A rental firm hires out spraying equipment to farms and contractors. It needs a multirotor agricultural spraying drone that one trained person can take from a van, open, fill and fly. Customers change weekly. The drone is landed hard, washed in a hurry and carried over rough tracks, so worn or broken pieces must be replaceable in the firm's workshop with ordinary hand tools. The liquid tank must come out without tools for rinsing between crops, and the battery must not go in the wrong way round. It is a middle-priced product: the firm pays for sturdiness, not for the lightest craft.

The drone works in dust, light rain and its own chemical mist. It must run from the firm's existing 51.8 V charging system. About 2,000 are needed a year.

| Need | Target or limit |
|---|---|
| Liquid carried | 30 litres, 30 kg |
| Mass with battery, tank empty | at most 45 kg |
| Supply | 51.8 V nominal; 8.4 kW in hover, full |
| Full thrust over full weight | at least 1.7 |
| One motor stops, tank full | comes down under control |
| Hover with full tank, a fifth of the charge left | at least 6 min |
| Spray flow | at least 7 L/min |
| Swath | at least 5 m |
| Open, over everything | 3.0 × 3.0 m, 0.9 m high |
| Folded, propeller blades not counted | 1.2 × 0.85 m, 0.9 m high |
| Opening and folding | one person, no tools, at most 80 N by hand |
| Carried folded | arms stay put at 1 g sideways |
| Landing, full | 3 g on level ground |
| Standing, full or empty | 15° slope |
| Cleaning | low-pressure hose |

# The design

## What 30 litres asks of the airframe

I budget 34 kg for the craft with its battery, so it takes off at 64 kg.

- Hover: 64 × 9.81 = 628 N, or 105 N a rotor.
- Full thrust: 217 N a rotor, 1,302 N in all.
- Side arm at its hinge: 217 N × 0.652 m = 141 N m.
- Landing at 3 g: 628 × 3 / 4 = 471 N a foot.

## Layout choices

| Choice | Kept | Rejected, and why |
|---|---|---|
| Rotors | six, 914 mm | Four with the same disc area need 914 × √1.5 = 1,119 mm. They fit in 3 m, but with one stopped the craft cannot stay level |
| Tank | hangs through the frame | Standing on the deck at 574 mm, its 449 mm body would reach 1,023 mm; the limit is 900 |
| Side arms | hinge pins lean 12°, so front arms fold over rear ones | With upright pins all tubes fold at one height. The hinges are 688 mm apart and each arm reaches 652 mm, so they collide |
| Frame | moulded body closed by a metal plate | A bolted plate frame needs separate spacers, arm seats and cable guides; at 2,000 a year one mould forms them all |

If one motor stops, the opposite one can idle. The other four give 868 N against 628 N. Yaw control is then largely given up.

Neighbouring side rotors clear each other by about 45 mm. The end arms rise 9° and fold down on pins leaning 55°.

The full tank sits 47 mm ahead of centre and the 9.5 kg battery 163 mm behind: 31.6 × 47 = 1,485 kg mm against 1,549. Emptying moves the balance back about 40 mm, which the end rotors trim.

## Arms that open by hand and stay open

Each tube is 40 × 1.5 mm aluminium. Its weakest section is at the screw holes 66 mm from the hinge. If the tube carried everything there, 217 × 586 / 1,465 mm³ = 87 MPa, with perhaps 230 MPa at the hole edge against a yield of about 275. The bonded spigot inside shares this load. Fatigue at the holes still has to be worked out.

The hinge is two die-cast rings, 64 mm across, with a pin at one side and a lever latch at the other. On the front arms the leaning pin lets thrust try to open the joint: 141 × sin 12° = 29 N m, or about 360 N at the latch, 81 mm away. Four disc springs preload it with 870 N. The roller stops 6° past centre and a sprung catch holds the lever. On the rear and end arms thrust pushes the joint shut. The rest of a side arm's moment, 138 N m, bends the joint along the pin; pin and ring carry it, and this needs a load test.

Two clips with two jaws each hold the folded side arms.

## Rotor and spray drives

| Drive | Needs | Has |
|---|---|---|
| Rotor, hover | 1,400 W × 0.85 / 283 rad/s = 4.2 N m | 4.8 N m rated |
| Rotor, full thrust | 4.2 × 217 / 105 = 8.7 N m | 8.7 N m peak |
| Atomizer disc | 0.0667 kg/s × 1,676 rad/s × (0.032 m)² = 0.114, plus 0.015 for seal and air | 0.15 N m rated |

The rotors are direct drive: no gears to wear. Each shaft runs in two sealed 6001 bearings. The upper one takes the 217 N of thrust and 90 N from a preload spring, a small part of its static rating of over 2 kN.

Spinning discs make the droplets. They hang under the rear side arms, in the rotors' downwash, about 1.38 m apart and 190 mm clear of the ground. Two 4 L/min pumps feed them.

## Pieces and how they are made

| Pieces | Material | Process and what it asks |
|---|---|---|
| Body, arm-root caps, clips, straps, tees | PA6-GF30 | injection moulding; draft, even ribs |
| Blades | PA6-GF30 | injection moulding, parted along the edges |
| Covers, tubs | ASA | injection moulding; screw wells drawn with the shell |
| Belly plate | 6061 | laser, 1.5 mm |
| Hinge rings, latches, motor mounts, bells, leg sockets | A380 | die casting; bores and seats machined |
| Arm tubes, crossbars | 6061 | sawn, drilled in a jig |
| Landing frames | 6061 | bent soft, then aged |
| Battery box, pump bracket | 5052 | laser; the bracket and the box's sides are folded |
| Tank | HDPE | blow moulding, 2.6 mm average wall |
| Latch rollers and anvils | 420 stainless | turned, hardened |
| Feet, well plugs | EPDM | compression moulding |

Bought: motor windings and magnet rings, drivers, bearings, pumps, disc motors, battery, radar, camera, receivers, connectors, carrying straps and stainless screws.

## Power and liquid kept apart

Hover draws 6 × 27 = 162 A; full thrust draws about 490 A for seconds. Two 16 mm² leads a pole run from a floating battery socket to a heavy-copper board. The board stands on the deck under a gasketed cover, and the hoses stay below the deck. No fuse lies in the rotors' path, where a blown one could drop the craft; the drivers limit their own current. The battery plug is therefore the only hard isolator.

Leads run inside the arms over soft liners at the hinges. A loose turn in each tube gives the length that folding draws. The spray hoses run inside the rear arms.

## Assembly and workshop repair

The landing gear is built first with the belly plate over its legs. The body, with arm roots and clips fitted, is set on it and screwed down. Complete arms are then pinned on and wired before covers and tubs close. Tank, propellers and battery come last.

To rinse the tank, the user turns two buttons, parts two valved hose couplings and two plugs, and lifts it out with its pumps. A motor is unclamped from its arm together with its mount, which six screws hold from below. Its leads have no plugs, so changing it also takes a soldering iron. Two off-centre guides let the battery in one way only.

To fold a side, the user lays the blades aside, tilts the whip antenna along its tube, then folds the front arm and last the rear one. For carrying, a strap ties the pair to a leg.

## Verdict against the brief

| Target | Result |
|---|---|
| 30 litres | Met: section 0.123 m² × 0.275 m = 34 litres, about 33 after roundings |
| Mass 45 kg | Met: budget 34 kg; a piece-by-piece estimate gives 38.7 kg, to be weighed |
| 51.8 V, 8.4 kW | Not shown at budget mass: 162 A × 51.8 V assumes 1,400 W a rotor, where ideal lift alone takes 848 W; to be measured on a thrust stand. Missed at 38.7 kg, with about 9.3 kW. To meet it 4.7 kg must come off, at some cost in sturdiness; or would the buyer accept 9.3 kW? The buyer must also say whether the firm's chargers suit this 14S pack, 58.8 V when full, and its plug |
| Thrust ratio 1.7 | Met: 2.07, or 1.93 at the higher mass |
| One motor stopped | Thrust suffices, but the other four then need 4.2 × 157 / 105 = 6.3 N m, or 6.7 at the higher mass, against 4.8 rated, so it must land at once; heating and control to be tested |
| 6 min | Met: 28 Ah × 0.8 / 162 A = 8.3 min; about 7.5 at the higher mass. The current is still to be measured, but 6 min allows 224 A |
| 7 L/min | 8 by pump rating; to be tested through filter and hoses |
| Swath 5 m | To be tested |
| Open size | Met: 2.69 × 2.63 m; 0.80 m at a raised end blade |
| Folded size | Estimated 1.03 × 0.73 × 0.80 m, to be measured; the blades need more room |
| By hand, 80 N | No tools; latch estimated at 65 N, and a rear arm pulled from its jaw at the motor at 100 × 0.17 / 0.65 = 26 N, to be tested. Lifting from the van alone isn't shown: 38.7 − 9.5 = 29.2 kg without battery, so a ramp or hoist must be worked out |
| 1 g sideways | Rear jaw estimated to hold about 100 N, barely enough; the end arms have only pin friction, about 7 N m, no more than their weight asks. So four 25 mm straps with buckles come with each craft and stay in the van during flight: one ties each pair of side arms, and one each end arm, to a leg. At 0.3 m from its hinge, an end arm asks 7 / 0.3 = 23 N of its strap. To be tested |
| 3 g landing | Legs 85 MPa at the lower tee bolt, 91 at the higher mass, with perhaps 240 at the hole edge against a yield of about 275; sockets and body to be tested |
| 15° slope | Met: about 24° sideways full, 18° tail-down empty |
| Hose washing | To be tested; plugs close all eight screw wells in the covers, which would otherwise hold water. Dust, rain and chemical mist are open too: the unsealed rotor motors must run in them, and ASA, PC and EPDM be soaked in the firm's chemicals |
| Repair with hand tools | Missed for motors and their drivers, whose leads have no plugs, and for arm tubes, which are bonded. Motor and driver come as one spare, but its supply, signal and lamp leads still need plugs that pass the 18 mm hole under the driver; their place among the other leads in the tube has to be worked out. Each tube comes as a spare with hinge ring, lamp, leads and motor strap in place, and needs the same plugs. Screws alone hold the belly plate, so it can be changed once the landing gear is off |
| Middle price | Not costed; to be done for 2,000 a year before release |

Weak spots, all still open:

- Aluminium tubes and glass-filled blades weigh more than carbon ones, which uses up hover margin; carbon ones could save part of the 4.7 kg above.
- Peak motor torque has no reserve at full thrust. A ratio of 1.7 at the higher mass asks 191 N a rotor, or 7.6 N m; if a hot motor can't give that on the bench, it must be larger.
- The blade eye may reach about 74 MPa at 4,000 rpm, an estimate; it needs a spin test. A thrown blade can kill, so the eye must first be thickened to leave margin for wet nylon and fatigue; this makes the hub taller, so it must be checked that the folded rear rotors still clear the front hinges.
- The belly plate has no bond: one might fail at full thrust, and the workshop could not undo it. Its 28 screws must carry the load alone. This is to be tested; if they can't, more are needed.
- The tank's shoulders thin badly unless the parison's wall is programmed.

To the buyer: the model that follows doesn't have the thicker blade eyes, the plugs at the drivers or the carrying straps yet. It can't be released until all three are in, the tests named above are passed, the other points left open above are settled, and either the craft is down to 34 kg or you have accepted 9.3 kW in hover.

design.py (build123d, millimetres) builds the pieces and their assembly, and ends with product, the parts list, where each made piece names the folder of its shop programs. Its other words: bodies: what moves as one, the first standing still; joins: how the copies of a body hold; joints: a tree, each at 0 in the pose drawn; stops: copies that meet at the end of a range; followers: pushed along until they touch; springs: their two ends; cables: drawn only; order: each copy with the way it comes from, and how far; show: about six seconds of the product at work; limbs: a latch, tab or flap that bends as part of its piece; carries: the load of its use; yearly: how many are made in a year; spec: the ratings, loads, sizes and flows of such a product; drives: what moves each axis; tools: tool points with their payload; balances: it walks, flies, swims or balances. Part 1 of 5:

FILE: design.py
"""Six-rotor spraying drone: 30 litre drop-in tank, cross-folding arms, two centrifugal atomizers. The nose points to -y."""
import math
from functools import cache

from build123d import *


DRAFT, BOND = 1.0, 0.06  # degrees; the play of a bonded seat

# Arms: 1 nose, 2 front right, 3 rear right, 4 tail, 5 rear left, 6 front left
TUBE_D, TUBE_WALL = 40, 1.5
SIDE_HINGE, SIDE_SWEEP, SIDE_RISE, SIDE_REACH = (251, 344, 549), 12, 1, 652
END_HINGE, END_RISE, END_REACH = (0, 422, 553), 9, 462
SIDE_ROLL, END_ROLL = 12, -55  # the hinge pins lean, so that the front arms fold over the rear ones and the end arms fold down
TUBE_START, TUBE_PAST, LEAD_HOLE_D, HOSE_HOLE_D, ANTENNA_HOLE_D = 21, 36, 22, 18, 12  # the holes for leads and hose
ANTENNA_AT, ATOMIZER_AT, HOSE_HOLE_AT, LOOP_HOLE_AT, LOOP_HOLE_D = 345, 443, 481, 19, 12
WHIP_PIVOT, WHIP_KNUCKLE_D, WHIP_TONGUE, WHIP_PIN_D, WHIP_FOLD = -34, 10, (4, 3, 6), 2, 90  # the whips tilt up along their tubes before the arms fold

# Body
BELLY, BODY_H, WALL, RIB = 519, 55, 3.5, 2.5
DECK = BELLY + BODY_H
BODY_X, BODY_Y, FACE_X, HORN_Y = 192, 369, 113, 378
TANK_BAY, BAY_CORNER = (134, -190, 96), 22  # half width, front, back
BATTERY_BAY = (104, 108, 218)
SADDLE_AT, SADDLE_PITCH, SADDLE_SIDE, SADDLE_BOSS = -106, 29, 31, 14
BOSS_D, PILOT_D, SCREW_HOLE_D, BOSS_H = 8.4, 3.4, 4.5, 17  # for 4.2 thread-forming screws
BEAM_RIBS, RIB_H, WEB_AT, CAP_ROOM = (-150, -75, -10, 30, 90), 20, 46, 40.5
TUB_SCREWS, COVER_SCREWS = ((70, 332), (128, 258)), (((66, 292), (100, 260)), ((100, 292), (100, 260)))  # of the front and the rear cover
BELLY_T, BELLY_DRAINS = 1.5, ((163, 20), (163, 140), (20, -205))  # a screwed plate closes the body to a box
LEG_WINDOW, HOSE_WINDOW = (148, 187, 189, 235, 17), (111, 127, 140, 186, 7.5)
BEAM_SCREWS, WEB_SCREWS = ((178, -112), (178, 60)), ((156, 277), (138, 272), (119, 267), (94, 353), (WEB_AT, 288), (WEB_AT, 327))
TRAY_SCREWS, TRAY_POST, TRAY_T = ((42, 276), (118, 334)), 12, 1.5
DECK_HOLE_D, COLLAR_H = 28, 6
DECK_HOLES = {"arm": ((72, 262), (0, 262), (-72, 262)), "trunk": ((-36, 262),), "main": ((36, 262),), "signal": ((20, -260), (-20, -260))}
BOX_SCREWS, HOOK_SCREWS, SOCKET_AT, SOCKET_SCREWS = ((116, 128), (116, 198)), ((-116, 155), (-116, 171)), (150, 138), 25
BUTTON_AT, BUTTON_NOSE, BUTTON_W, BUTTON_T, BUTTON_PIN_L, TANK_PLAY = 150, 29.5, 22, 7.9, 10, 1  # two turn buttons hold the tank down
STRIP_AT, STRIP, PAD_T = 147, (20, 160), 4  # the tank rests on two strips
CLIP_Y, CLIP_SCREWS, CLIP_Z, CLIP_W, CLIP_H, CLIP_FOOT = 135, (-15, 15), 27, 18, 42, 4
JAW_D, JAW_BORE, JAW_OPEN = 48.4, 40.8, 7.5
JAWS = ((CLIP_W, 11, 3.5, 0.8), (30, 2.5, 4.5, 1.5))  # width, flare, lip and taper of the front and the rear arm's jaw

# Folding hinge
RING_D, RING_H, RING_BORE = 64, 17, 52
NECK_D, NECK_END, STUB_D, STUB_END, STUB_BORE = 52, 48, 44, 150, 36
SPIGOT_D, SPIGOT_END, SPIGOT_BORE, SPIGOT_WAIST, SPIGOT_FILLET = 36.6, 81, 26, 24, 5
PIN_AT, PIN_D, PIN_L, KNUCKLE_R, STOP_PLATE = 42, 8, 50, 8.5, 13
FINGER_PITCH, FINGER_GAP, FINGER_DRAFT = 7.1, 0.36, 0.75
FOLD, REAR_FOLD = 112, 104
LATCH_AT, LATCH_BACK, LATCH_EYE, LATCH_L, LATCH_W, LATCH_T, GRIP_W, GRIP_T, LUG_T = 39, 8, 6.5, 100, 24.8, 8, 18, 3, 6.8
LATCH_HEEL, LATCH_OPEN, LATCH_PIN_D, LATCH_PIN_L, FORK_PLAY, WAVE_T = 4.8, 45, 6, 25, 0.8, 0.5
ROLLER_AT, ROLLER_D, ROLLER_L, DOWEL_D, DOWEL_L = 38, 10, 17, 5, 24
DOWEL_HOLE_D = DOWEL_D - 0.02  # the roller's m6 pin is pressed in
ANVIL_AT, ANVIL_D, ANVIL_H, DOME_R, STEM_D, STEM_L, STEM_PLAY, ANVIL_LUG_T, LUG_FOOT = 41, 16, 4, 14, 8, 16, 0.12, 16.6, 8
GROOVE_AT, GROOVE_D, GROOVE_W = 13.8, 6, 0.8  # for a DIN 6799 clip
DISC_SPRING = (16, 8.2, 0.9)  # DIN 2093 A 16, four in series: 5 free, 870 N with the latch shut, 1060 N at dead centre
CATCH_AT, CATCH_W, CATCH_SEAT, LEAF_T, BARB, CATCH_OPEN = 66, 12, 23.2, 2.2, 1.2, 4.5
PEG_D, PEG_H, PEG_PITCH, FITTED_HOLE_D = 6, 3, 10, 4.1  # with the strap's peg, they keep a motor upright within half a degree

# Motor pod, heights above the tube's axis
MOTOR_D, RING_Z, BELL_Z, HUB_Z = 96, 42, 66, 76
MOUNT_L, MOUNT_W, MOUNT_TOP, DISH_D, DISH_FOOT, DISH_Z = 64, 50, 41, 94, 66, 24
CLAMP_GAP, CLAMP_SIDE, CLAMP_EAR, MOUNT_PITCH, STRAP_PITCH, STRAP_L, SHELL = 1, 26, 9, 22, 17, 48, 3
SEAT_Z, REGISTER_Z, REGISTER_D, SEAT_HOLE_D, SEAT_SCREWS, SEAT_T = 31, 29, 34, 21, 24, 5
FLANGE_D, FLANGE_T, SLEEVE_D, SHOULDER_D, SLEEVE_TOP, LIP_D = 57, 7, 36, 39, 62, 23
BEARING = (12, 28, 8)  # 6001
PRELOAD_SPRING = (27.6, 22, 1.5)  # as fitted; it takes up the stack and presses both bearings toward the lip
REGISTER_END = REGISTER_Z + 0.3  # clear of the mount's floor, so that the carrier seats on its flange
BEARING_Z = (REGISTER_Z + PRELOAD_SPRING[2], 52)
STATOR_D, STATOR_Z, STATOR_H, SLOTS, POLES, IRON_D, MAGNET_D = 88, 44, 18, 36, 42, 92.6, 89
SHAFT_HEAD_D, SHAFT_HEAD_H, PROP_PCD, PROP_BOSS_D, WINDOWS = 16, 3, 31, 42, 6
PLATE_T, SPACER_D, SPACER_BORE, SPACER_H, PIVOT_AT = 4, 40, 22, 17, 37
BUSH_D, BUSH_BORE, BUSH_L = 10, 6.1, 16.5  # shorter than eye and washers, so that the nut sets the blade's friction
EYE_R, EYE_T, PROP_D, CONING = 16, 13, 914, 14
BLADE_Z, BLADE_L = HUB_Z + PLATE_T + SPACER_H / 2, PROP_D / 2 - PIVOT_AT
BLADE = ((15.5, 30, 0, 5.5), (28, 31.5, 2, 5.9), (48, 40, 12, 5.9), (75, 58, 19, 5.5), (110, 72, 18, 5), (180, 66, 13.5, 4.4), (260, 54, 10.5, 3.8),
         (340, 41, 8.5, 3), (400, 29, 7.5, 2.4), (BLADE_L, 16, 7, 1.8))  # from the pivot, chord, pitch angle, thickness
BLADE_FOLD = 180 - math.degrees(math.asin((SPACER_D / 2 + EYE_R) / PIVOT_AT))
ROTOR_ANGLES, BLADE_ASIDE = (47, -34, 54, 54, -68, 29), 42
ESC_AT, ESC_ENDS, ESC_W, ESC_FLOOR, ESC_RIM, ESC_ROOF, ESC_NOSE = -125, (-40, 76), 48, 21, 24, 41, 52
POTTING_HOLES, POTTING_Z = ((0, CLAMP_SIDE + 5.5), (40, ESC_W / 2)), 35
LUG_PITCH, LUG_END, RAIL_L, RAIL_T = 14, -33, 120, 2
LAMP_D, LAMP_L, LENS_D, LENS_H = 46, 12, 44, 9

# Atomizer, heights from the tube's axis
BULB_D, BULB_END, STALK_D, STALK_ENDS, STALK_BOLT, STALK_SCREW, HOLDER_HOLE_Z, HOLDER_HOLE_ANGLE = 50, -68, 22, (-32, -210), -40, -204, -25, -18
SHELL_D, SHELL_BORE, SHELL_ENDS, HEAD_Z, THROAT_D, SKIRT_D, SKIRT_Z = 50, 44, (-184, -268), -258, 32, 56, -351
BAND_D, THROAT_SCREW_Z = 53, -304
CHAMBER_D, CHAMBER_Z, DISC_D, DISC_Z, VANES = 22, -326, 64, -358, 24
SMALL_BEARING, LIP_SEAL, SPIN_SCREWS, SPIN_D, SPIN_H = (6, 19, 6), (10, 19, 7), 17.5, 29, 42  # 626 and DIN 3760
SLINGER_D, SLINGER_T, SLINGER_Z, DISC_BEARING_Z = 20.5, 1.2, CHAMBER_Z - 2, CHAMBER_Z + LIP_SEAL[2] + 1
PIPE_AT, PIPE_D, PIPE_TOP, PIPE_CLIP_Z, PIPE_CLIP_ANGLE = 40, 10, -206, -223, 38
SPOUT_D, SPOUT_NOSE, SPOUT_SLOPE, SPOUT_Z, SPOUT_ENDS = 13, 8, 25, -343, (12, 23, 66)
PIPE_FOOT = SPOUT_Z + PIPE_AT * math.tan(math.radians(SPOUT_SLOPE)) + 3

# Covers and tubs
SKIN, GASKET_T, GASKET_SET = 2.5, 2, 1.4
COVER = ((GASKET_SET, 180, 240, 364), (54, 174, 242, 348), (89, 140, 248, 302))  # height, half width, back, front
TOWER_AT, TOWER_D, TOWER_TOP = (124, 290), 44, 113
VISOR_W, VISOR_H, VISOR_T = 326, 39, 3.5
TUB = ((0, 166, 222, 366), (-27, 164, 223, 364), (-77, 146, 232, 351))
TUB_CORNER, TUB_ARCH, GLAND_AT = (46, 34), (55, 92, -59), (0, 334)
TUB_DRAINS, DRAIN_D, SPRAY_POSTS = ((126, 280), (126, 338)), 5, (80, 310, -52)
BOARD, BOARD_AT, BOARD_CORNER, BOARD_HOLES, BOARD_HOLE_D = (176, 74, 4), (0, 318, 14), 4, (80, 29), 4.3  # on the deck, under the rear cover
ARM_PINS, SMALL_PINS, TERMINAL_HOLE_D = (5.45, 4.8), (2.5, 1.5), 10  # half pitch and hole of XT90 and small plugs
ARM_PLUGS, TERMINALS = ((-36, 5), (-24, -9), (72, -9), (0, -9), (-72, -9), (-48, -9)), ((51, 18), (21, 18))  # the terminals are plus and minus
SMALL_PLUGS = ((70, 10), (-58, 10), (-74, 10), (-14, 10))  # atomizers, power module, spray controller
ARM_PLUG, TERMINAL, SMALL_PLUG = (21, 10, 28), (18, 18, 16), (10, 10, 16)
PLUS_SIDES = (1, 1, -1, -1, 1, 1)  # of the arm plugs
PALM_T, BARREL_D, BARREL_ENDS = 2.5, 10.5, (12, 30)  # of a cable lug
NOSE_HOLES, NOSE_HOLE_Z = 14, -12

# Tank, pumps and battery
TANK_Y, TANK_L, TANK_WALL, TANK_EDGE = -47, 280, 2.6, 24
TANK = ((55, 254, 40), (119, 280, 32), (130, 318, 60), (130, 576.5, 6), (186, 576.5, 28), (186, 703, 36))  # half width, height, corner
FILLER_AT, FILLER_TILT, FILLER_D, NECK_BLEND = (-125, TANK_Y, 749), 14, 126, 4
CAP_D, CAP_H, CAP_RIBS, CAP_LUGS = 146, 28, 24, 6
GROOVE = ((118, 509.6, 2), (124, 509.2, 8), (129.2, 504.5, 8), (133, 485), (140, 485), (140, 540), (118, 519, 4))  # along each side, for the turn buttons
PORTS, PORT_D, SEAL_D, SEAL_T, SEAL_SQUEEZE = ((0, 50), (-25, -144)), 20, 34, 4, 0.7
TANK_BOSSES, TANK_BOSS_D = (36, 45), 22  # welded under the tank, they carry the pumps
BRACKET_Z, BRACKET_T, BRACKET_FLAT, WING, WING_SLOPE, CHEEK, WING_Y = 244.8, 2, 58, 66, 22, 52, (-128, 8)
PUMP_AT, PUMP_DROP, PUMP_SCREWS, METER_Y, JUNCTION, JUNCTION_Y = 29, 23, (-66, 0), -50, (44, 24, 20), -108
BATTERY, BATTERY_Z, BOX_T, BOX_W = (196, 104, 284), 378, 2, 96
HANDLE_GAP, HANDLE_T = 25, 10  # room for the fingers under the pack's handle
BATTERY_Y = (BATTERY_BAY[1] + BATTERY_BAY[2]) / 2
GUIDE_Y, GUIDE_W, GUIDE_T, GUIDE_ENDS, GUIDE_SCREWS, GUIDE_PLAY = 38, 10, 8.5, (14, 198), (30, 135), 0.3  # both lie behind the middle, so the pack goes in one way only
HOOK_W, HOOK_T, HOOK_FOOT, HOOK_BARB = 30, 4, 4, 2.5

# Landing gear
LEG_D, LEG_WALL, LEG_BEND, LEG_LEAN, LEG_SPLAY, TRACK = 25, 1.5, 70, 14, 7, 230
FOOT_D, FOOT_L, FOOT_AT, FOOT_FLAT, ARCH_SLOPE, ARCH_RAMP = 34, 44, 228, 50, 24, 42
BAR_D, BAR_WALL, BAR_Z, TEE_BOLTS, TEE_REACH = 16, 1.5, 160, 23, 30
SOCKET_D, SOCKET_BORE, SOCKET_L, SOCKET_FLOOR, SOCKET_BOLT, SOCKET_FLANGE, SOCKET_HOLES = 33, 25.25, 71, 12, 63, 7, (22, 9)
RADAR, RADAR_SCREWS, RADAR_LAMP = (76, 42, 86), 14, (26, -30)
CAMERA, CAMERA_PIVOT, YOKE_H, YOKE_T = (52, 32, 44), 22, 22, 2


def sin(angle):
    return math.sin(math.radians(angle))


def cos(angle):
    return math.cos(math.radians(angle))


def tan(angle):
    return math.tan(math.radians(angle))


def spot(place, x=0, y=0, z=0):
    return (place * Pos(x, y, z)).position


def way(place, x=0, y=0, z=0):
    return spot(place, x, y, z) - place.position


def both(points):
    """The points and their images across the centre line."""
    return [(side * x, *rest) for x, *rest in points for side in (1, -1)]


def four(points):
    return [(x, end * y) for end in (-1, 1) for x, y in both(points)]


def whole(half):
    """The outline of which this is the right half."""
    return [*half, *((-x, *rest) for x, *rest in reversed(half) if x)]


def rectangle(x0, x1, y0, y1, r=0):
    return [(x0, y0, r), (x1, y0, r), (x1, y1, r), (x0, y1, r)]


def corners(points):
    """Each corner (x, y, radius) of a closed outline, with the ways to the one before and the one after."""
    at = [Vector(p[0], p[1]) for p in points]
    for k, p in enumerate(points):
        yield at[k], (at[k - 1] - at[k]).normalized(), (at[(k + 1) % len(at)] - at[k]).normalized(), p[2] if len(p) > 2 else 0


def inset(points, by):
    """A counter-clockwise outline moved inward."""
    moved = []
    for at, back, on, r in corners(points):
        turn = on.cross(back).Z
        at += (back + on) * (by / turn)
        moved.append((at.X, at.Y, r and max(r - math.copysign(1, turn) * by, 0.5)))
    return moved


def plan(points, on=Plane.XY):
    """A face from corners (x, y, radius), on a plane or at a height."""
    ends, edges = [], []
    for at, back, ahead, r in corners(points):
        half = back.get_angle(ahead) / 2
        ends.append((at + back * (r / tan(half)), at + ahead * (r / tan(half))))
        if r:
            edges.append(Edge.make_three_point_arc(ends[-1][0], at + (back + ahead).normalized() * (r / sin(half) - r), ends[-1][1]))
    edges += [Edge.make_line(a[1], b[0]) for a, b in zip(ends, ends[1:] + ends[:1]) if (a[1] - b[0]).length > 1e-6]
    return (on if isinstance(on, Plane) else Plane.XY.offset(on)).location * Face(Wire(edges))


def slab(points, z0, z1, draft=DRAFT, on=Plane.XY):
    """The outline at z0, drawn to z1 and narrowing by the draft."""
    far = inset(points, abs(z1 - z0) * tan(draft))
    if not draft:
        return Solid.extrude(plan(points, on.offset(z0)), on.z_dir * (z1 - z0))
    return Solid.make_loft([plan(points, on.offset(z0)).outer_wire(), plan(far, on.offset(z1)).outer_wire()], ruled=True)


def rod(a, b, d, d_end=None):
    a, b = Vector(a), Vector(b)
    base = Plane(a, z_dir=b - a)
    return Solid.make_cone(d / 2, d_end / 2, (b - a).length, base) if d_end and d_end != d else Solid.make_cylinder(d / 2, (b - a).length, base)


def post(x, y, z0, z1, d, draft=0.0):
    """An upright boss or hole, d across at z0, narrowing by the draft."""
    return rod((x, y, z0), (x, y, z1), d, d - 2 * abs(z1 - z0) * tan(draft))


def rib(a, b, z0, z1, t=RIB, draft=0.6):
    """An upright rib from a to b, t thick at its root z0."""
    a, b = Vector(*a), Vector(*b)
    side = Vector(0, 0, 1).cross(b - a).normalized() * (t / 2)
    return slab([(p.X, p.Y) for p in (a - side, b - side, b + side, a + side)], z0, z1, draft)


def block(x0, x1, y0, y1, z0, z1):
    return Solid.make_box(x1 - x0, y1 - y0, z1 - z0, Plane((x0, y0, z0)))


def half_section(points):
    """The section of a round piece, from corners (diameter, height, radius)."""
    return plan([(d / 2, *rest) for d, *rest in points], Plane.XZ)


def turned(points):
    return Solid.revolve(half_section(points), 360, Axis.Z)


def drilled(at, along, d, depth):
    """A drilled hole with its 118 degree point."""
    return Plane(at, z_dir=along).location * turned([(0, 0), (d, 0), (d, depth), (0, depth + 0.3 * d)])


def tapped(at, along, d, depth, drill_depth):
    """A blind thread, and the drill's hole beyond it."""
    core = d - PITCH[d]
    return Plane(at, z_dir=along).location * turned([(0, 0), (d, 0), (d, depth), (core, depth), (core, drill_depth), (0, drill_depth + 0.3 * core)])


def ring_of(count, radius, start=0):
    return [(radius * cos(start + 360 * k / count), radius * sin(start + 360 * k / count)) for k in range(count)]


PITCH = {3: 0.5, 4: 0.7, 5: 0.8, 6: 1, 8: 1.25}
CUT, KEEP = Mode.SUBTRACT, Mode.INTERSECT
FLIP = Rot(180, 0, 0)
ALONG = Plane.YZ.location  # a piece's z along the arm

# Where the arms and legs stand
HEADINGS = (-90, -SIDE_SWEEP, SIDE_SWEEP, 90, 180 - SIDE_SWEEP, 180 + SIDE_SWEEP)
ROLLS = (END_ROLL, SIDE_ROLL, 180 + SIDE_ROLL, END_ROLL, -SIDE_ROLL, 180 - SIDE_ROLL)
END, FRONT, REAR, SIDE = (0, 3), (1, 5), (2, 4), (1, 2, 4, 5)
RISES = [END_RISE if k in END else SIDE_RISE for k in range(6)]
REACHES = [END_REACH if k in END else SIDE_REACH for k in range(6)]
LEVELS = [Pos(math.copysign(x, cos(h)), math.copysign(y, sin(h)), z) * Rot(0, 0, h)
          for h, (x, y, z) in zip(HEADINGS, (END_HINGE if k in END else SIDE_HINGE for k in range(6)))]
ARMS = [level * Rot(0, -rise, 0) for level, rise in zip(LEVELS, RISES)]
HINGES = [arm * Rot(roll, 0, 0) for arm, roll in zip(ARMS, ROLLS)]
PODS = [arm * Pos(reach, 0, 0) for arm, reach in zip(ARMS, REACHES)]
SADDLES = [level * Pos(SADDLE_AT * cos(rise), 0, SADDLE_AT * sin(rise)) for level, rise in zip(LEVELS, RISES)]
SADDLE_SCREWS = four([(SADDLE_PITCH, SADDLE_SIDE)])
PEGS = {roll: PEG_PITCH * (k - 2) for k, roll in enumerate(sorted(set(ROLLS)))}  # along the arm: each lean has its own place, so a root seats at one lean only
PEG_FEET = [spot(arm, SADDLE_AT + PEGS[roll], 0, STUB_D / 2) for arm, roll in zip(ARMS, ROLLS)]
CLIPS = [Pos(side * BODY_X, CLIP_Y, BELLY) * Rot(0, 0, 90 - side * 90) * Rot(90, 0, DRAFT) * Pos(0, CLIP_Z) * Rot(side * SIDE_ROLL, 0, 0) for side in (1, -1)]  # square to the folded tubes
CLIP_BOLTS = [clip * Pos(0, 0, z) * Rot(0, 90, 0) for clip in CLIPS for z in CLIP_SCREWS]

SKID = Pos(TRACK, 0, FOOT_D / 2) * Rot(0, -LEG_SPLAY, 0) * Plane.YZ.location  # x along the skid, y up its plane
KNEE = Vector(FOOT_AT + FOOT_FLAT / 2 + LEG_BEND * cos(LEG_LEAN), LEG_BEND * (1 + sin(LEG_LEAN)))


def up_leg(z):
    """The length of leg from its bend up to this height."""
    return ((z - FOOT_D / 2) / cos(LEG_SPLAY) - KNEE.Y) / cos(LEG_LEAN)


def on_leg(z, side=1, end=1):
    p = spot(SKID, KNEE.X - up_leg(z) * sin(LEG_LEAN), KNEE.Y + up_leg(z) * cos(LEG_LEAN))
    return Vector(side * p.X, end * p.Y, p.Z)


LEGS = [(side, end) for end in (-1, 1) for side in (1, -1)]
LEG_DOWN = [(on_leg(BAR_Z, *leg) - on_leg(DECK, *leg)).normalized() for leg in LEGS]
LEG_TILT = LEG_DOWN[0].get_angle(Vector(0, 0, -1))
TEE_SKEW = 90 - LEG_DOWN[0].get_angle(Vector(1, 0, 0))
SOCKET_SEATS = [Plane(on_leg(DECK - WALL, *leg), x_dir=(down.X, down.Y, 0), z_dir=(0, 0, -1)).location for leg, down in zip(LEGS, LEG_DOWN)]
SOCKETS = [seat * Rot(0, LEG_TILT, 0) for seat in SOCKET_SEATS]
TEES = [Plane(on_leg(BAR_Z, *leg), x_dir=(-leg[0], 0, 0), z_dir=Vector(-leg[0], 0, 0).cross(-down)).location for leg, down in zip(LEGS, LEG_DOWN)]
BAR_X, BAR_Y = on_leg(BAR_Z).X, on_leg(BAR_Z).Y


# ---- Body, covers and tubs ----

def body_outline():
    horn = LEVELS[2]
    tip = [spot(horn, along, across) for along, across in ((-60, -46), (-NECK_END, -29), (-NECK_END, 29), (-66, 43))]
    quarter = [(BODY_X, 278, 8), *((p.X, p.Y, 7) for p in tip), (FACE_X + 3, HORN_Y, 5), (FACE_X - 3, BODY_Y, 2)]
    return whole([*((x, -y, r) for x, y, r in reversed(quarter)), *quarter])


def bays():
    (x, front, back), (bx, b_front, b_back), c = TANK_BAY, BATTERY_BAY, BAY_CORNER
    return [rectangle(-x, x, front, back, c), rectangle(-bx, bx, b_front, b_back, 3)]


def body_room(wall):
    """The channel under the deck, open below, that leaves this wall."""
    room = slab(inset(body_outline(), wall), 0, BODY_H - wall)
    return room.cut(*(slab(inset(bay, -wall), 0, BODY_H, -DRAFT) for bay in bays()))


def root_notches():
    """Where the six arm roots pass the wall."""
    r = STUB_D / 2 + 0.1
    foot = 40 * tan(2)
    arch = Face(Wire([Edge.make_three_point_arc((0, -r * cos(2), r * sin(2)), (0, 0, r), (0, r * cos(2), r * sin(2))),
                      *Wire.make_polygon([(0, r * cos(2), r * sin(2)), (0, r + foot, -40), (0, -r - foot, -40), (0, -r * cos(2), r * sin(2))], close=False).edges()]))
    return [Pos(0, 0, -BELLY) * arm * Pos(-NECK_END - 17, 0, 0) * Solid.extrude(arch, (21, 0, 0)) for arm in ARMS]


def saddle(k, height):
    """Four bosses and the ribs that seat the root of arm k, whose axis passes the origin, and the webs that lead its moment to the belly plate; the deck is at this height."""
    rise, inner = RISES[k], math.copysign(1, -SADDLES[k].position.X * SADDLES[k].position.Y)
    low, top, sides = lambda x: x * tan(rise) + 2.5, spot(SADDLES[k].inverse(), *PEG_FEET[k]), (1, -1) if k in END else (inner,)
    web = [(-40, WEB_AT), (60, WEB_AT)] if k in END else [(-48, WEB_AT), (SADDLE_PITCH - 10, WEB_AT), (SADDLE_PITCH + 10, WEB_AT + 8)]
    reach = lambda x, side: side * (70 if side not in sides else WEB_AT + 4 * (k in SIDE and x == SADDLE_PITCH))
    with BuildPart() as seat:
        add([post(x, y, low(x), height, SADDLE_BOSS, -0.6) for x, y in SADDLE_SCREWS])
        add([rib((x, reach(x, -1)), (x, reach(x, 1)), height, low(x) + 1, WALL) for x in (-SADDLE_PITCH, -10, 10, SADDLE_PITCH)])
        add([rib((-SADDLE_PITCH, y), (SADDLE_PITCH, y), height, low(SADDLE_PITCH) + 2) for y in (-SADDLE_SIDE, SADDLE_SIDE)])
        add([rib((a[0], side * a[1]), (b[0], side * b[1]), height, BELLY - SADDLES[k].position.Z, WALL, 0.5) for side in sides for a, b in zip(web, web[1:])])
        add([post(x, side * y, BELLY - SADDLES[k].position.Z, height, WALL, -0.6) for side in sides for x, y in web[:-1]])
        add(post(top.X, 0, top.Z - 2, height, PEG_D + 3, -0.6))
        add(Rot(0, -rise, 0) * rod((-50, 0, 0), (50, 0, 0), STUB_D), mode=CUT)
        add(post(top.X, 0, top.Z + 1, top.Z - PEG_H, PEG_D - 0.06, 0.5))  # clocks the root
        add([post(x, y, low(x), low(x) + 13, 7) for x, y in SADDLE_SCREWS], mode=CUT)  # M6 heat-set inserts
        add([post(x, y, low(x) + 13, height - 1, 6.6, 0.6) for x, y in SADDLE_SCREWS], mode=CUT)
    return seat.part


def tank_guides():
    (x, front, back), flank = TANK_BAY, TANK[2][0] - 90 * tan(DRAFT)
    ribs = [((side * (x + 2), TANK_Y + y), (side * (flank + TANK_PLAY), TANK_Y + y)) for side in (1, -1) for y in (-90, 90)]
    ribs += [((side * 70, wall + end * 2), (side * 70, TANK_Y + end * (TANK_L / 2 + TANK_PLAY))) for side in (1, -1) for end, wall in ((-1, front), (1, back))]
    return [rib(a, b, 0, BODY_H - 12, WALL) for a, b in ribs]


BELLY_SCREWS, BUTTONS = both(BEAM_SCREWS) + four(WEB_SCREWS), both([(BUTTON_AT, TANK_Y)])
LONG_BOSSES = four(TUB_SCREWS) + BELLY_SCREWS
BOARD_POSTS = [(BOARD_AT[0] + x, BOARD_AT[1] + y) for x, y in four([BOARD_HOLES])]


def make_body(moulded=False):
    under, cable_ways = BODY_H - WALL + 0.5, [at for places in DECK_HOLES.values() for at in places]
    short_bosses = [(x, end * y) for end, screws in zip((-1, 1), COVER_SCREWS) for x, y in both(screws)] + [*both(BOX_SCREWS), *HOOK_SCREWS] + [(SOCKET_AT[0], SOCKET_AT[1] + y) for y in (-SOCKET_SCREWS, SOCKET_SCREWS)]
    posts = [(x, -y, TRAY_POST) for x, y in both(TRAY_SCREWS)] + [(x, y, BOARD_AT[2]) for x, y in BOARD_POSTS]
    beam = (TANK_BAY[0] + 2.2, BODY_X - 2.2)
    with BuildPart() as saddles:
        add([Pos(0, 0, -BELLY) * at * saddle(k, BELLY + under - at.position.Z) for k, at in enumerate(SADDLES)])
        add(slab(inset(body_outline(), 2), 0, BODY_H), mode=KEEP)
    with BuildPart() as body:
        add(slab(body_outline(), 0, BODY_H))
        fillet(body.edges().group_by(Axis.Z)[-1], 3)
        add([slab(bay, 0, BODY_H, -DRAFT) for bay in bays()], mode=CUT)
        add(body_room(WALL), mode=CUT)
        add([saddles.part, *tank_guides()])
        add([rib((side * beam[0], y), (side * beam[1], y), under, under - RIB_H) for side in (1, -1) for y in BEAM_RIBS])
        add([rib((-beam[1], y), (beam[1], y), under, under - RIB_H) for y in (-241, 241)])
        add([post(x, y, 0, under, BOSS_D, -0.6) for x, y in LONG_BOSSES] + [post(x, y, 0, under, 11.5, -0.6) for x, y in BUTTONS])
        add([post(x, y, BODY_H - BOSS_H, under, BOSS_D, -0.6) for x, y in short_bosses])
        add([post(x, y, BODY_H + high, BODY_H - 0.5, BOSS_D, -DRAFT) for x, y, high in posts])
        add([post(x, y, BODY_H + COLLAR_H, BODY_H - 0.5, DECK_HOLE_D + 4, -DRAFT) for x, y in cable_ways])
        add(root_notches(), mode=CUT)
        add([post(x, y, 0, BOSS_H, PILOT_D + 0.1, 0.5) for x, y in LONG_BOSSES] + [post(x, y, BODY_H, BODY_H - BOSS_H, PILOT_D + 0.1, 0.5) for x, y in short_bosses], mode=CUT)
        add([post(x, y, BOSS_H, BODY_H, PILOT_D + 1, -0.6) for x, y in LONG_BOSSES], mode=CUT)
        add([post(x, y, 0, 12, 6) for x, y in BUTTONS] + [post(x, y, BOSS_H, BODY_H, 6.5, -0.6) for x, y in BUTTONS], mode=CUT)  # M5 heat-set inserts
        add([post(x, y, BODY_H + high, BODY_H - 1, PILOT_D + 0.1, 0.5) for x, y, high in posts] + [post(p.X, p.Y, BODY_H, p.Z - BELLY + 2, 5.4, 0.6) for p in PEG_FEET], mode=CUT)
        add([post(x, y, under - 1, BODY_H + COLLAR_H, DECK_HOLE_D, -0.5) for x, y in cable_ways], mode=CUT)
        add([post(p.X, p.Y, under - 1, BODY_H, 5.5) for seat in SOCKET_SEATS for p in (spot(seat, *hole) for hole in four([SOCKET_HOLES]))], mode=CUT)
        add(Pos(*SOCKET_AT) * slab(rectangle(-10, 10, -17, 17, 3), under - 1, BODY_H, 0), mode=CUT)
        if not moulded:
            add([Pos(0, 0, -BELLY) * bolt * post(0, 0, 1, -WALL - 2, 5.5) for bolt in CLIP_BOLTS], mode=CUT)
    return body.part


def belly_flat():
    """Outline, holes and windows. The root caps and the leads are reached through the notches and the end windows."""
    horn = ((-60, -46, 3), (-57, -CAP_ROOM, 2), (-154, -CAP_ROOM, 12), (-154, CAP_ROOM, 12), (-84, CAP_ROOM, 2), (-84, 48, 2))
    quarter = [(BODY_X, 278, 8), *((*tuple(spot(LEVELS[2], along, across))[:2], r) for along, across, r in horn), (FACE_X + 3, HORN_Y, 5), (FACE_X - 12, BODY_Y, 25)]
    windows = bays() + [rectangle(-CAP_ROOM, CAP_ROOM, *sorted((end * 262, end * 358.5)), 8) for end in (1, -1)]
    for (x0, x1, y0, y1, r), places in ((LEG_WINDOW, LEGS), (HOSE_WINDOW, LEGS[2:])):
        windows += [rectangle(*sorted((side * x0, side * x1)), *sorted((end * y0, end * y1)), r) for side, end in places]
    holes = [(*at, SCREW_HOLE_D) for at in LONG_BOSSES] + [(*at, 6.5) for at in BUTTONS] + [(*at, DRAIN_D) for at in both(BELLY_DRAINS)]
    return whole([*((x, -y, r) for x, y, r in reversed(quarter)), *quarter]), holes, windows


def make_belly_plate():
    outline, holes, windows = belly_flat()
    with BuildPart() as belly:
        add(plate(outline, holes, BELLY_T))
        add([slab(window, 0, BELLY_T, 0) for window in windows], mode=CUT)
    return belly.part


def offset_rows(rows, wall):
    """Rows (height, half width, back, front) of a shell that is open at the first row, moved inward by the wall."""
    up = math.copysign(1, rows[-1][0] - rows[0][0])
    moved = []
    for k, row in enumerate(rows):
        drop = (0, 0.4 * wall, wall)[k]
        a, b = rows[max(k - 1, 0)], rows[max(k, 1)]
        slopes = [(v - u) / abs(b[0] - a[0]) for u, v in zip(a[1:], b[1:])]
        moved.append((row[0] - up * drop, *(v - drop * s + side * wall * math.hypot(1, s) for v, s, side in zip(row[1:], slopes, (-1, 1, -1)))))
    return moved


def shell_body(outlines, edge):
    """A faceted body through (height, outline), open at the first, with rounded corners and creases."""
    with BuildPart() as shell:
        loft([plan(points, z) for z, points in outlines], ruled=True)
        rim = outlines[0][0]
        fillet([e for e in shell.edges() if abs(e.center().Z - rim) > 0.1], edge)
    return shell.part


@cache
def cover_body(wall, towers):
    with BuildPart() as cover:
        add(shell_body([(z, rectangle(-x, x, back, front)) for z, x, back, front in offset_rows(COVER, wall)], 12 - wall))
        if towers:
            for x, y in both([TOWER_AT]):
                add(Pos(x, y) * turned([(0, 62), (TOWER_D + 7 - 2 * wall, 62), (TOWER_D - 2 * wall, TOWER_TOP - wall, 4 - wall), (0, TOWER_TOP - wall)]))
    return cover.part


def cover_screws(towers):
    return both(COVER_SCREWS[0 if towers else 1])


def cover(towers):
    top, screws = COVER[-1][0], cover_screws(towers)
    with BuildPart() as cover:
        add(cover_body(0, towers))
        add(cover_body(SKIN, towers), mode=CUT)
        add([post(x, y, 0, top - 1, 13.6, -0.7) for x, y in screws])  # screw wells
        add([post(x, y, 3, top + 1, 9.6, -0.7) for x, y in screws], mode=CUT)
        add([post(x, y, 0, 3, SCREW_HOLE_D) for x, y in screws], mode=CUT)
        if towers:
            add([post(x, y, TOWER_TOP - 5, TOWER_TOP, 8.4) for x, y in both([TOWER_AT])], mode=CUT)
    return cover.part


def make_front_cover():
    return cover(True)


def make_rear_cover():
    return cover(False)


def gasket_outlines():
    _, x, back, front = COVER[0]
    rim = rectangle(-x, x, back, front, 12)
    return inset(rim, -1.5), inset(rim, 4.5)


def make_cover_gasket():
    outside, inside = gasket_outlines()
    with BuildPart() as gasket:
        extrude(plan(outside), GASKET_T, dir=(0, 0, 1))
        extrude(plan(inside), GASKET_T, dir=(0, 0, 1), mode=CUT)
    return gasket.part


def make_visor():
    x = VISOR_W / 2
    with BuildPart() as visor:
        add(slab(whole([(x, 0, 3), (x + 1, 16, 6), (x - 10, VISOR_H, 8)]), 0, VISOR_T, 20))
        add(slab(whole([(58, 10, 4), (92, VISOR_H + 10)]), VISOR_T + 0.1, 2, 30), mode=CUT)
    return visor.part


def make_well_plug():
    with BuildPart() as plug:
        add(post(0, 0, 0, 2.5, 16, 15))
        add(post(0, 0, 0, -8, 12, 1))
        add(post(0, 0, -8, 0, 6, 2), mode=CUT)
    return plug.part


@cache
def tub_body(wall):
    (dx, dy), (flat, foot, crown), floor = TUB_CORNER, TUB_ARCH, TUB[-1][0]
    rows = [(z, whole([(x - dx + wall / 3, back), (x, back + dy - wall / 2), (x, front)])) for z, x, back, front in offset_rows(TUB, wall)]
    with BuildPart() as tub:
        add(shell_body(rows, 7 - wall))
        arch = whole([(foot + 20, floor - 10), (flat, crown, 30)])
        add(slab(inset(arch, -wall), -400, -200, 0, Plane.XZ), mode=CUT)
    return tub.part


TUB_LEAN = math.degrees(math.atan((TUB[0][3] - TUB[1][3]) / -TUB[1][0]))
TUB_FACE = Pos(0, TUB[0][3] + NOSE_HOLE_Z * tan(TUB_LEAN), NOSE_HOLE_Z) * Rot(-90 - TUB_LEAN, 0, 0)  # z out of the end wall, y down
TUB_FACE_HOLES = ((-NOSE_HOLES, SCREW_HOLE_D), (0, 6), (NOSE_HOLES, SCREW_HOLE_D))


def make_tub(moulded=False):
    floor = TUB[-1][0]
    with BuildPart() as inside:
        add([post(x, y, 0, floor, 13.6, -0.7) for x, y in both(TUB_SCREWS)])  # screw wells
        add([post(x, y, z, floor, BOSS_D, -DRAFT) for x, y, z in both([SPRAY_POSTS])])
        add(tub_body(1), mode=KEEP)
    with BuildPart() as tub:
        add(tub_body(0))
        add(tub_body(SKIN), mode=CUT)
        add(inside.part)
        add([post(x, y, -3, floor - 1, 9.6, -0.7) for x, y in both(TUB_SCREWS)], mode=CUT)
        add([post(x, y, 0, -3, SCREW_HOLE_D) for x, y in both(TUB_SCREWS)], mode=CUT)
        add([post(x, y, z, z - 14, PILOT_D + 0.1, 0.5) for x, y, z in both([SPRAY_POSTS])], mode=CUT)
        add(post(*GLAND_AT, floor, SPRAY_POSTS[2], 12), mode=CUT)  # lead grommet in front, vent behind
        add([post(x, y, floor, floor + SKIN + 0.5, DRAIN_D) for x, y in both(TUB_DRAINS)], mode=CUT)
        if not moulded:
            add([TUB_FACE * post(x, 0, -5, 1, d) for x, d in TUB_FACE_HOLES], mode=CUT)
    return tub.part


def plate(outline, holes, thickness):
    with BuildPart() as sheet:
        extrude(plan(outline), thickness, dir=(0, 0, 1))
        add([post(x, y, 0, thickness, d) for x, y, d in holes], mode=CUT)
    return sheet.part


def tray_flat():
    outline = whole([(50, 268, 4), (50, 305, 4), (126, 305, 4), (126, 342, 4)])
    return outline, [(x, y, SCREW_HOLE_D) for x, y in both(TRAY_SCREWS)]


def make_tray():
    return plate(*tray_flat(), TRAY_T)


def root_cap(rise):
    """The lower half of a root's saddle; the root's axis passes the origin at this slope."""
    slope, end = Rot(0, -rise, 0), SADDLE_PITCH + 11
    with BuildPart() as cap:
        add(slope * rod((-60, 0, 0), (60, 0, 0), STUB_D + 2 * WALL))
        add([rib((x, -SADDLE_SIDE), (x, SADDLE_SIDE), 8, x * tan(rise) - STUB_D / 2 - 5.2, 3.8) for x in (-18, -6, 6, 18)])
        add(slope * block(-60, 60, -45, 45, -5, 0))
        add([post(x, y, x * tan(rise) - 12, 9, 13, -DRAFT) for x, y in SADDLE_SCREWS])
        add(slab(rectangle(-end, end, -SADDLE_SIDE - 8.5, SADDLE_SIDE + 8.5, 8), 8, -40), mode=KEEP)
        add(slope * block(-70, 70, -50, 50, -CLAMP_GAP, 40), mode=CUT)
        add(slope * rod((-70, 0, 0), (70, 0, 0), STUB_D), mode=CUT)
        add([post(x, y, x * tan(rise), -20, 6.6, -0.6) for x, y in SADDLE_SCREWS], mode=CUT)
    return cap.part


def make_side_cap():
    return root_cap(SIDE_RISE)


def make_end_cap():
    return root_cap(END_RISE)


def folded(k, angle):
    """The frame of arm k when it is folded by this angle."""
    return HINGES[k] * Pos(0, PIN_AT, 0) * Rot(0, 0, angle) * Pos(0, -PIN_AT, 0)


def clip_centres(short=0):
    """Where the two tubes pass the clip, this many degrees short of folded: out and up from the middle of its foot."""
    for arm in (folded(1, FOLD - short), folded(2, REAR_FOLD - short)):
        arm = CLIPS[0].inverse() * arm
        p = arm.position - way(arm, 1) * (arm.position.Z / way(arm, 1).Z)
        yield p.X, p.Y


def clip_half():
    """Two jaws, which the folded front and rear tube snap into. Each has a lip on its long finger; the rear one holds about 100 N."""
    (ux, uy), (lx, ly) = centres = list(clip_centres())
    half, end, r = CLIP_W / 2, CLIP_H / 2, JAW_BORE / 2 - 0.1
    edge = lambda lip: [(r - lip, 0), (r - lip, 14 if lip else 6), (32, 34 if lip else 16), (32, 40)]
    web = [(2, -end), (lx - 23, ly - 2), (lx - 10, ly + 21), (22, 9, 14), (ux + 6, uy - 22), (ux - 17, uy - 16), (2, end)]
    with BuildPart() as side:
        add(slab(web, 0, half, 1.5))
        add(slab(inset(web, RIB), half, 1.5, 1.5), mode=CUT)
        add(slab(rectangle(0, CLIP_FOOT, -end, end), 0, CLIP_SCREWS[1] + 8, 0.5))
        add(slab(rectangle(-2.75, 2.75, CLIP_SCREWS[1] - 2.75, 30, 2.7), -3, 6, 0, Plane.YZ), mode=CUT)
        for (x, y), (u, v), (width, flare, lip, taper), upper in zip(centres, clip_centres(2), JAWS, (1, 0)):
            mouth = [*edge(lip * (1 - upper)), *((-a, b) for a, b in reversed(edge(lip * upper)))]
            add(post(x - taper, y, 0, width / 2, JAW_D, DRAFT))
            add([post(x, y, 0, width / 2, JAW_BORE, -flare), slab(mouth, 0, width / 2, -flare, Plane((x, y, 0), x_dir=(v - y, x - u, 0)))], mode=CUT)
    return side.part


def make_arm_clip():
    with BuildPart() as clip:
        add(clip_half())
        mirror(about=Plane.XY)
    return clip.part


# ---- Folding hinge: z runs from the joint face into the piece, the pin lies at +x along y ----

def finger_wedge(y, width, taper):
    """A finger, or the slot for one: this wide at the pin, and wider behind it by the draft."""
    low, high = (width / 2 + z * tan(taper) for z in (-12, RING_H))
    return slab([(y - low, -12), (y + low, -12), (y + high, RING_H), (y - high, RING_H)], -70, 70, 0, Plane.YZ)


STOP_TIP = PIN_AT + (RING_H - 1.5) * tan(90 - FOLD / 2)  # the two slopes meet when the arm is folded
LIP = [(RING_BORE + 2, 0), (RING_BORE, 1)]
ROOT_WAIST = NECK_END + 6  # the two cores of the die meet here


def hinge_ring(slots, lug, lug_t):
    side = [(16, 0.5), (PIN_AT, 0.5), (PIN_AT + KNUCKLE_R - 0.02, -0.3), (PIN_AT + STOP_PLATE * tan(90 - FOLD / 2), STOP_PLATE), (STOP_TIP, RING_H - 1.5), (STOP_TIP + 0.04, RING_H), (16, RING_H)]
    with BuildPart() as ring:
        extrude(plan(side, Plane.XZ), 30, both=True)
        add(rod((PIN_AT, -30, 0), (PIN_AT, 30, 0), 2 * KNUCKLE_R))
        add(finger_wedge(0, 7 * FINGER_PITCH - FINGER_GAP, FINGER_DRAFT), mode=KEEP)
        add([finger_wedge(k * FINGER_PITCH, FINGER_PITCH + FINGER_GAP + (abs(k) == 3), -FINGER_DRAFT).moved(Pos(0, math.copysign(0.5, k) * (abs(k) == 3), 0))
             & block(0, 70, -40, 40, -12, STOP_PLATE) for k in slots], mode=CUT)
        add(post(0, 0, RING_H, 0, RING_D, 1.5))
        add(slab(lug, -10, 10, 0, Plane.XZ) & finger_wedge(0, lug_t - 2 * RING_H * tan(FINGER_DRAFT), FINGER_DRAFT))
    return ring.part


def make_root(cast=False):
    stub = [(STUB_D + 3, NECK_END), (STUB_D + 0.8, STUB_END)] if cast else [(STUB_D, NECK_END), (STUB_D, STUB_END - 1), (STUB_D - 2, STUB_END)]
    lug = [(-28, 0.5), (-28, RING_H), (-LATCH_AT - LATCH_EYE - 0.4, RING_H), (-LATCH_AT - LATCH_EYE, 0.5, 5)]
    with BuildPart() as root:
        add(hinge_ring((-2, 0, 2), lug, LUG_T))
        revolve(half_section([(0, RING_H), (NECK_D + 4, RING_H), (NECK_D, RING_H + 2), (NECK_D - 1, NECK_END), *stub, (0, STUB_END)]), Axis.Z)
        revolve(half_section([(0, 0), *LIP, (RING_BORE - 0.9, 10, 2), (44, 15, 3), (42, NECK_END - 9, 3), (STUB_BORE + 0.4, NECK_END - 5, 3),
                              (STUB_BORE, ROOT_WAIST), (STUB_BORE + 2.4, STUB_END - 1), (STUB_BORE + 4.4, STUB_END), (0, STUB_END)]), Axis.Z, mode=CUT)
        if not cast:
            add(rod((PIN_AT, -30, 0), (PIN_AT, 30, 0), PIN_D), mode=CUT)
            add(rod((-LATCH_AT, -9, LATCH_BACK), (-LATCH_AT, 9, LATCH_BACK), LATCH_PIN_D), mode=CUT)
            add([rod(at - along, at + along * 9, PEG_D) for at, along in peg_holes()], mode=CUT)
    return root.part


def peg_holes():
    """One hole for each lean that a root may be set at: the mouth, and the way in."""
    for k in map(ROLLS.index, PEGS):
        back = (HINGES[k] * ALONG * FLIP).inverse()
        yield spot(back, *PEG_FEET[k]), way(back, z=-1)


def make_arm_flange(cast=False):
    spigot = [(SPIGOT_D + 2.6, RING_H, SPIGOT_FILLET), (SPIGOT_D + 0.8, SPIGOT_END)] if cast else [(SPIGOT_D, RING_H, SPIGOT_FILLET), (SPIGOT_D, SPIGOT_END - 1), (SPIGOT_D - 2, SPIGOT_END)]
    lug = [(-28, LUG_FOOT), (-28, RING_H), (-ANVIL_AT - ANVIL_D / 2 - 0.4, RING_H), (-ANVIL_AT - ANVIL_D / 2, LUG_FOOT, 2)]
    with BuildPart() as flange:
        add(hinge_ring((-3, -1, 1, 3), lug, ANVIL_LUG_T))
        revolve(half_section([(0, RING_H - 1), (RING_D - 8, RING_H - 1), (RING_D - 8, RING_H), *spigot, (0, SPIGOT_END)]), Axis.Z)
        revolve(half_section([(0, 0), *LIP, (RING_BORE - 0.7, 8.4, 1), (SPIGOT_BORE + 1, 9.6, 9), (SPIGOT_BORE, SPIGOT_WAIST), (SPIGOT_BORE + 5.4, SPIGOT_END - 1), (SPIGOT_BORE + 7, SPIGOT_END),
                              (0, SPIGOT_END)]), Axis.Z, mode=CUT)
        add(slab(rectangle(1 - RING_D / 2, -24, -9, 9, 3.4), RING_H, RING_H - 1.6, 20), mode=CUT)  # thins the foot of the lug
        if cast:
            add(post(-ANVIL_AT, 0, RING_H, RING_H + 0.5, ANVIL_D, 10))
            add(post(-ANVIL_AT, 0, LUG_FOOT, RING_H + 1, STEM_D - 1, 1.5), mode=CUT)
        else:
            add(rod((PIN_AT, -30, 0), (PIN_AT, 30, 0), PIN_D), mode=CUT)
            add(post(-ANVIL_AT, 0, LUG_FOOT, RING_H, STEM_D), mode=CUT)
            add(rod((0, -SPIGOT_D, CATCH_AT), (0, SPIGOT_D, CATCH_AT), 4), mode=CUT)
    return flange.part


LINER_RIM, LINER_H = (RING_BORE + 1.3, 0.3), 7


def make_hinge_liner():  # the leads bend over it
    with BuildPart() as liner:
        revolve(half_section([LINER_RIM, (RING_BORE - 0.1, 1), (RING_BORE - 0.7, LINER_H), (RING_BORE - 6.4, LINER_H), (RING_BORE - 6, LINER_RIM[1], 2.6)]), Axis.Z)
    return liner.part


def make_latch(cast=False):
    """A lever whose fork is pinned to the root. Its roller climbs the sprung dome on the arm flange, and stops 6 degrees past centre."""
    bar, w, grip = ROLLER_AT + ROLLER_D / 2 + 1, LATCH_W / 2, GRIP_W / 2
    narrow, wide = LUG_T / 2 + WAVE_T, (ANVIL_LUG_T + FORK_PLAY) / 2
    half = [(LATCH_L, grip, 3), (bar + 14, grip, 8), (bar + 3, w, 8), (-12, w), (-12, narrow), (LATCH_EYE, narrow), (LATCH_EYE + 3, wide), (bar, wide, 0.8)]
    face = [*half, *((x, -y, *rest) for x, y, *rest in reversed(half))]
    with BuildPart() as side:
        extrude(plan(rectangle(-LATCH_HEEL - LATCH_T / 2, LATCH_L + 10, -LATCH_T / 2, LATCH_T / 2, LATCH_T / 2), Plane.XZ), w + 1, both=True)
        add([rod((x, -w - 1, 0), (x, w + 1, 0), d) for x, d in ((0, 2 * LATCH_EYE), (ROLLER_AT, ROLLER_D + 1))])
    with BuildPart() as latch:
        add([slab(face, 0, z, 1.5) for z in (-8, 8)])
        add(side.part, mode=KEEP)
        add(slab(rectangle(bar + 6, LATCH_L - GRIP_T, GRIP_T - grip, grip - GRIP_T, 2), -LATCH_T / 2, LATCH_T / 2 - GRIP_T, 3), mode=CUT)
        add([slab(rectangle(x, x + 2.6, -6, 6, 1), 2, LATCH_T / 2 + 1, 10) for x in (LATCH_L - 15, LATCH_L - 10, LATCH_L - 5)])  # thumb ribs
        if not cast:
            add([rod((x, -w - 1, 0), (x, w + 1, 0), d) for x, d in ((0, LATCH_PIN_D), (ROLLER_AT, DOWEL_HOLE_D))], mode=CUT)
    return latch.part


ROLLER = (ROLLER_D, DOWEL_D + 0.1, ROLLER_L)

STACK_H = ROLLER_AT - LATCH_BACK - math.sqrt((DOME_R + ROLLER_D / 2) ** 2 - (ANVIL_AT - LATCH_AT) ** 2) + DOME_R - ANVIL_H - RING_H  # of the disc springs, with the latch shut
ANVIL_LIFT, DOME_RIM = LUG_FOOT + GROOVE_AT - RING_H - STACK_H, ANVIL_H - DOME_R + math.sqrt(DOME_R ** 2 - ANVIL_D ** 2 / 4)
STEM = [(STEM_D - STEM_PLAY - 1, -STEM_L), (STEM_D - STEM_PLAY, 0.5 - STEM_L), (STEM_D - STEM_PLAY, 0), (ANVIL_D, 0)]


def make_latch_roller():
    return sleeve(*ROLLER)


def make_latch_anvil():
    with BuildPart() as anvil:
        with BuildSketch(Plane.XZ):
            with BuildLine():
                Polyline((0, ANVIL_H), (0, -STEM_L), *((d / 2, z) for d, z in STEM), (ANVIL_D / 2, DOME_RIM))
                TangentArc((0, ANVIL_H), (ANVIL_D / 2, DOME_RIM), tangent=(1, 0))
            make_face()
        revolve(axis=Axis.Z)
        add(Pos(0, 0, -GROOVE_AT - GROOVE_W) * sleeve(STEM_D, GROOVE_D, GROOVE_W), mode=CUT)
    return anvil.part


LEAF_Y, LEAF_ROOT = GRIP_W / 2 + 0.4, 22.5


def make_latch_catch(moulded=False):
    """A collar on the tube: the latch stops on its post and snaps under its barb, which a thumb pushes aside."""
    y, top, half = LEAF_Y, LATCH_AT + LATCH_T / 2 + 0.2, CATCH_W / 2
    leaf = [(18, y - 3), (LEAF_ROOT - 1, y, 2), (top, y), (top, GRIP_W / 2 - BARB), (top + 0.8, GRIP_W / 2 - BARB), (top + 12, y + 4, 0.8), (top + 11, y + 6, 0.8), (top + 3, y + LEAF_T, 4),
            (LEAF_ROOT - 2, y + LEAF_T, 2), (16, y + LEAF_T + 3)]
    with BuildPart() as side:
        add([post(0, 0, 0, half, TUBE_D + 4.5, DRAFT), slab(rectangle(-4.5, 4.5, -CATCH_SEAT, CATCH_SEAT, 0.6), 0, half, 0.5)])
        add([rib((0, 0), (LATCH_AT + LATCH_T / 2 - GRIP_T, 0), 0, half, 3, 0.5), slab(leaf, 0, half, 0.5)])
        add(post(0, 0, 0, half, TUBE_D + 0.1, -0.5), mode=CUT)
    with BuildPart() as catch:
        add(side.part)
        mirror(about=Plane.XY)
        if not moulded:
            add(rod((0, -TUBE_D, 0), (0, TUBE_D, 0), FITTED_HOLE_D), mode=CUT)
    return catch.part


def tube_holes(k):
    """Place along arm k, angle from the top and diameter of each hole in its tube."""
    holes = [(CATCH_AT, ROLLS[k], FITTED_HOLE_D), (CATCH_AT, ROLLS[k] + 180, FITTED_HOLE_D), (REACHES[k] + ESC_AT, 0, LEAD_HOLE_D), (REACHES[k] + LOOP_HOLE_AT, 180, LOOP_HOLE_D)]
    return holes + [(ANTENNA_AT, 180, ANTENNA_HOLE_D)] * (k in FRONT) + [(HOSE_HOLE_AT, 180, HOSE_HOLE_D)] * (k in REAR)


def arm_tube(k):
    with BuildPart() as tube:
        with BuildSketch(Plane.YZ.offset(TUBE_START)):
            Circle(TUBE_D / 2)
            Circle(TUBE_D / 2 - TUBE_WALL, mode=CUT)
        extrude(amount=REACHES[k] + TUBE_PAST - TUBE_START)
        add([Rot(angle, 0, 0) * post(x, 0, 5, TUBE_D, d) for x, angle, d in tube_holes(k)], mode=CUT)
    return tube.part


def make_end_tube():
    return arm_tube(END[0])


def make_right_front_tube():
    return arm_tube(FRONT[0])


def make_left_front_tube():
    return arm_tube(FRONT[1])


def make_right_rear_tube():
    return arm_tube(REAR[0])


def make_left_rear_tube():
    return arm_tube(REAR[1])


# ---- Landing gear ----

ARCH_HALF = FOOT_AT - FOOT_FLAT / 2 - 2 * LEG_BEND * sin(ARCH_SLOPE) - ARCH_RAMP * cos(ARCH_SLOPE)
ARCH_H = 2 * LEG_BEND * (1 - cos(ARCH_SLOPE)) + ARCH_RAMP * sin(ARCH_SLOPE)
LEG_L = up_leg(DECK - WALL) - SOCKET_FLOOR
SKID_HALF = ((ARCH_HALF, -ARCH_SLOPE), (ARCH_RAMP, ARCH_SLOPE), (FOOT_FLAT, 90 + LEG_LEAN), (LEG_L, 0))  # a straight, then a bend


def skid_holes():
    """Middle and direction of the bolt holes for sockets and tees, in the landing frame."""
    back = SKID.inverse()
    for k in (0, 2):
        yield spot(back * SOCKETS[k], z=SOCKET_BOLT), way(back * SOCKETS[k], y=1), 5.5
        for along in (-TEE_BOLTS, TEE_BOLTS):
            yield spot(back * TEES[k], along * sin(TEE_SKEW), along * cos(TEE_SKEW)), way(back * TEES[k], z=1), SCREW_HOLE_D


def make_landing_frame():
    at, heading, path = Vector(0, ARCH_H), 0, []
    for length, bend in SKID_HALF:
        path.append(Edge.make_line(at, at := at + Vector(cos(heading), sin(heading)) * length))
        if bend:
            chord = Vector(cos(heading + bend / 2), sin(heading + bend / 2)) * (2 * LEG_BEND * sin(abs(bend) / 2))
            path.append(Edge.make_tangent_arc(at, (cos(heading), sin(heading)), at := at + chord))
            heading += bend
    with BuildPart() as frame:
        with BuildSketch(Plane.YZ.shift_origin((0, ARCH_H, 0))):
            Circle(LEG_D / 2)
            Circle(LEG_D / 2 - LEG_WALL, mode=CUT)
        sweep(path=Wire(path))
        mirror(about=Plane.YZ)
        add([rod(at - along * LEG_D, at + along * LEG_D, d) for at, along, d in skid_holes()], mode=CUT)
    return frame.part


def make_foot():
    outside = [(FOOT_D - 4, 0), (FOOT_D, 3), (FOOT_D, 13), (FOOT_D - 3, 15), (FOOT_D - 3, 17), (FOOT_D, 19)]
    with BuildPart() as foot:
        revolve(half_section([(LEG_D - 0.4, 0), *outside, *((d, FOOT_L - z) for d, z in reversed(outside)), (LEG_D - 0.4, FOOT_L)]), Axis.Z)
    return foot.part


def make_leg_socket(cast=False):
    seat, (along, across) = Rot(0, -LEG_TILT, 0), SOCKET_HOLES
    with BuildPart() as socket:
        add(slab(rectangle(-along - 7, along + 7, -SOCKET_D / 2 - 0.5, SOCKET_D / 2 + 0.5, 13), -12, 24, 1.2))
        add(seat * block(-50, 50, -30, 30, 0, SOCKET_FLANGE), mode=KEEP)
        add(post(0, 0, SOCKET_L, -8, SOCKET_D - 2, -0.8))
        add(seat * block(-50, 50, -30, 30, -20, 0), mode=CUT)
        add(post(0, 0, -8, SOCKET_FLOOR - 4, LEG_D - 2, 3), mode=CUT)
        if cast:
            add(post(0, 0, SOCKET_L, SOCKET_FLOOR, LEG_D - 0.8, 0.9), mode=CUT)
            add(post(0, 0, 0, SOCKET_FLOOR, 16), mode=CUT)
        else:
            add(post(0, 0, 0, SOCKET_FLOOR, 16), mode=CUT)
            add(drilled((0, 0, SOCKET_L), (0, 0, -1), SOCKET_BORE, SOCKET_L - SOCKET_FLOOR), mode=CUT)
            add([seat * post(x, y, -1, SOCKET_FLANGE + 0.5, 5) for x, y in four([SOCKET_HOLES])], mode=CUT)
            add(rod((0, -20, SOCKET_BOLT), (0, 20, SOCKET_BOLT), 5.5), mode=CUT)
    return socket.part


def tee_bolts(run_d, skew, pitch):
    """Place of each bolt of a tee, and the height of its seat."""
    return [(along * sin(skew), along * cos(skew), run_d / 2 + WALL) for along in (-pitch, pitch)] + [(TEE_REACH, 0, BAR_D / 2 + WALL)]
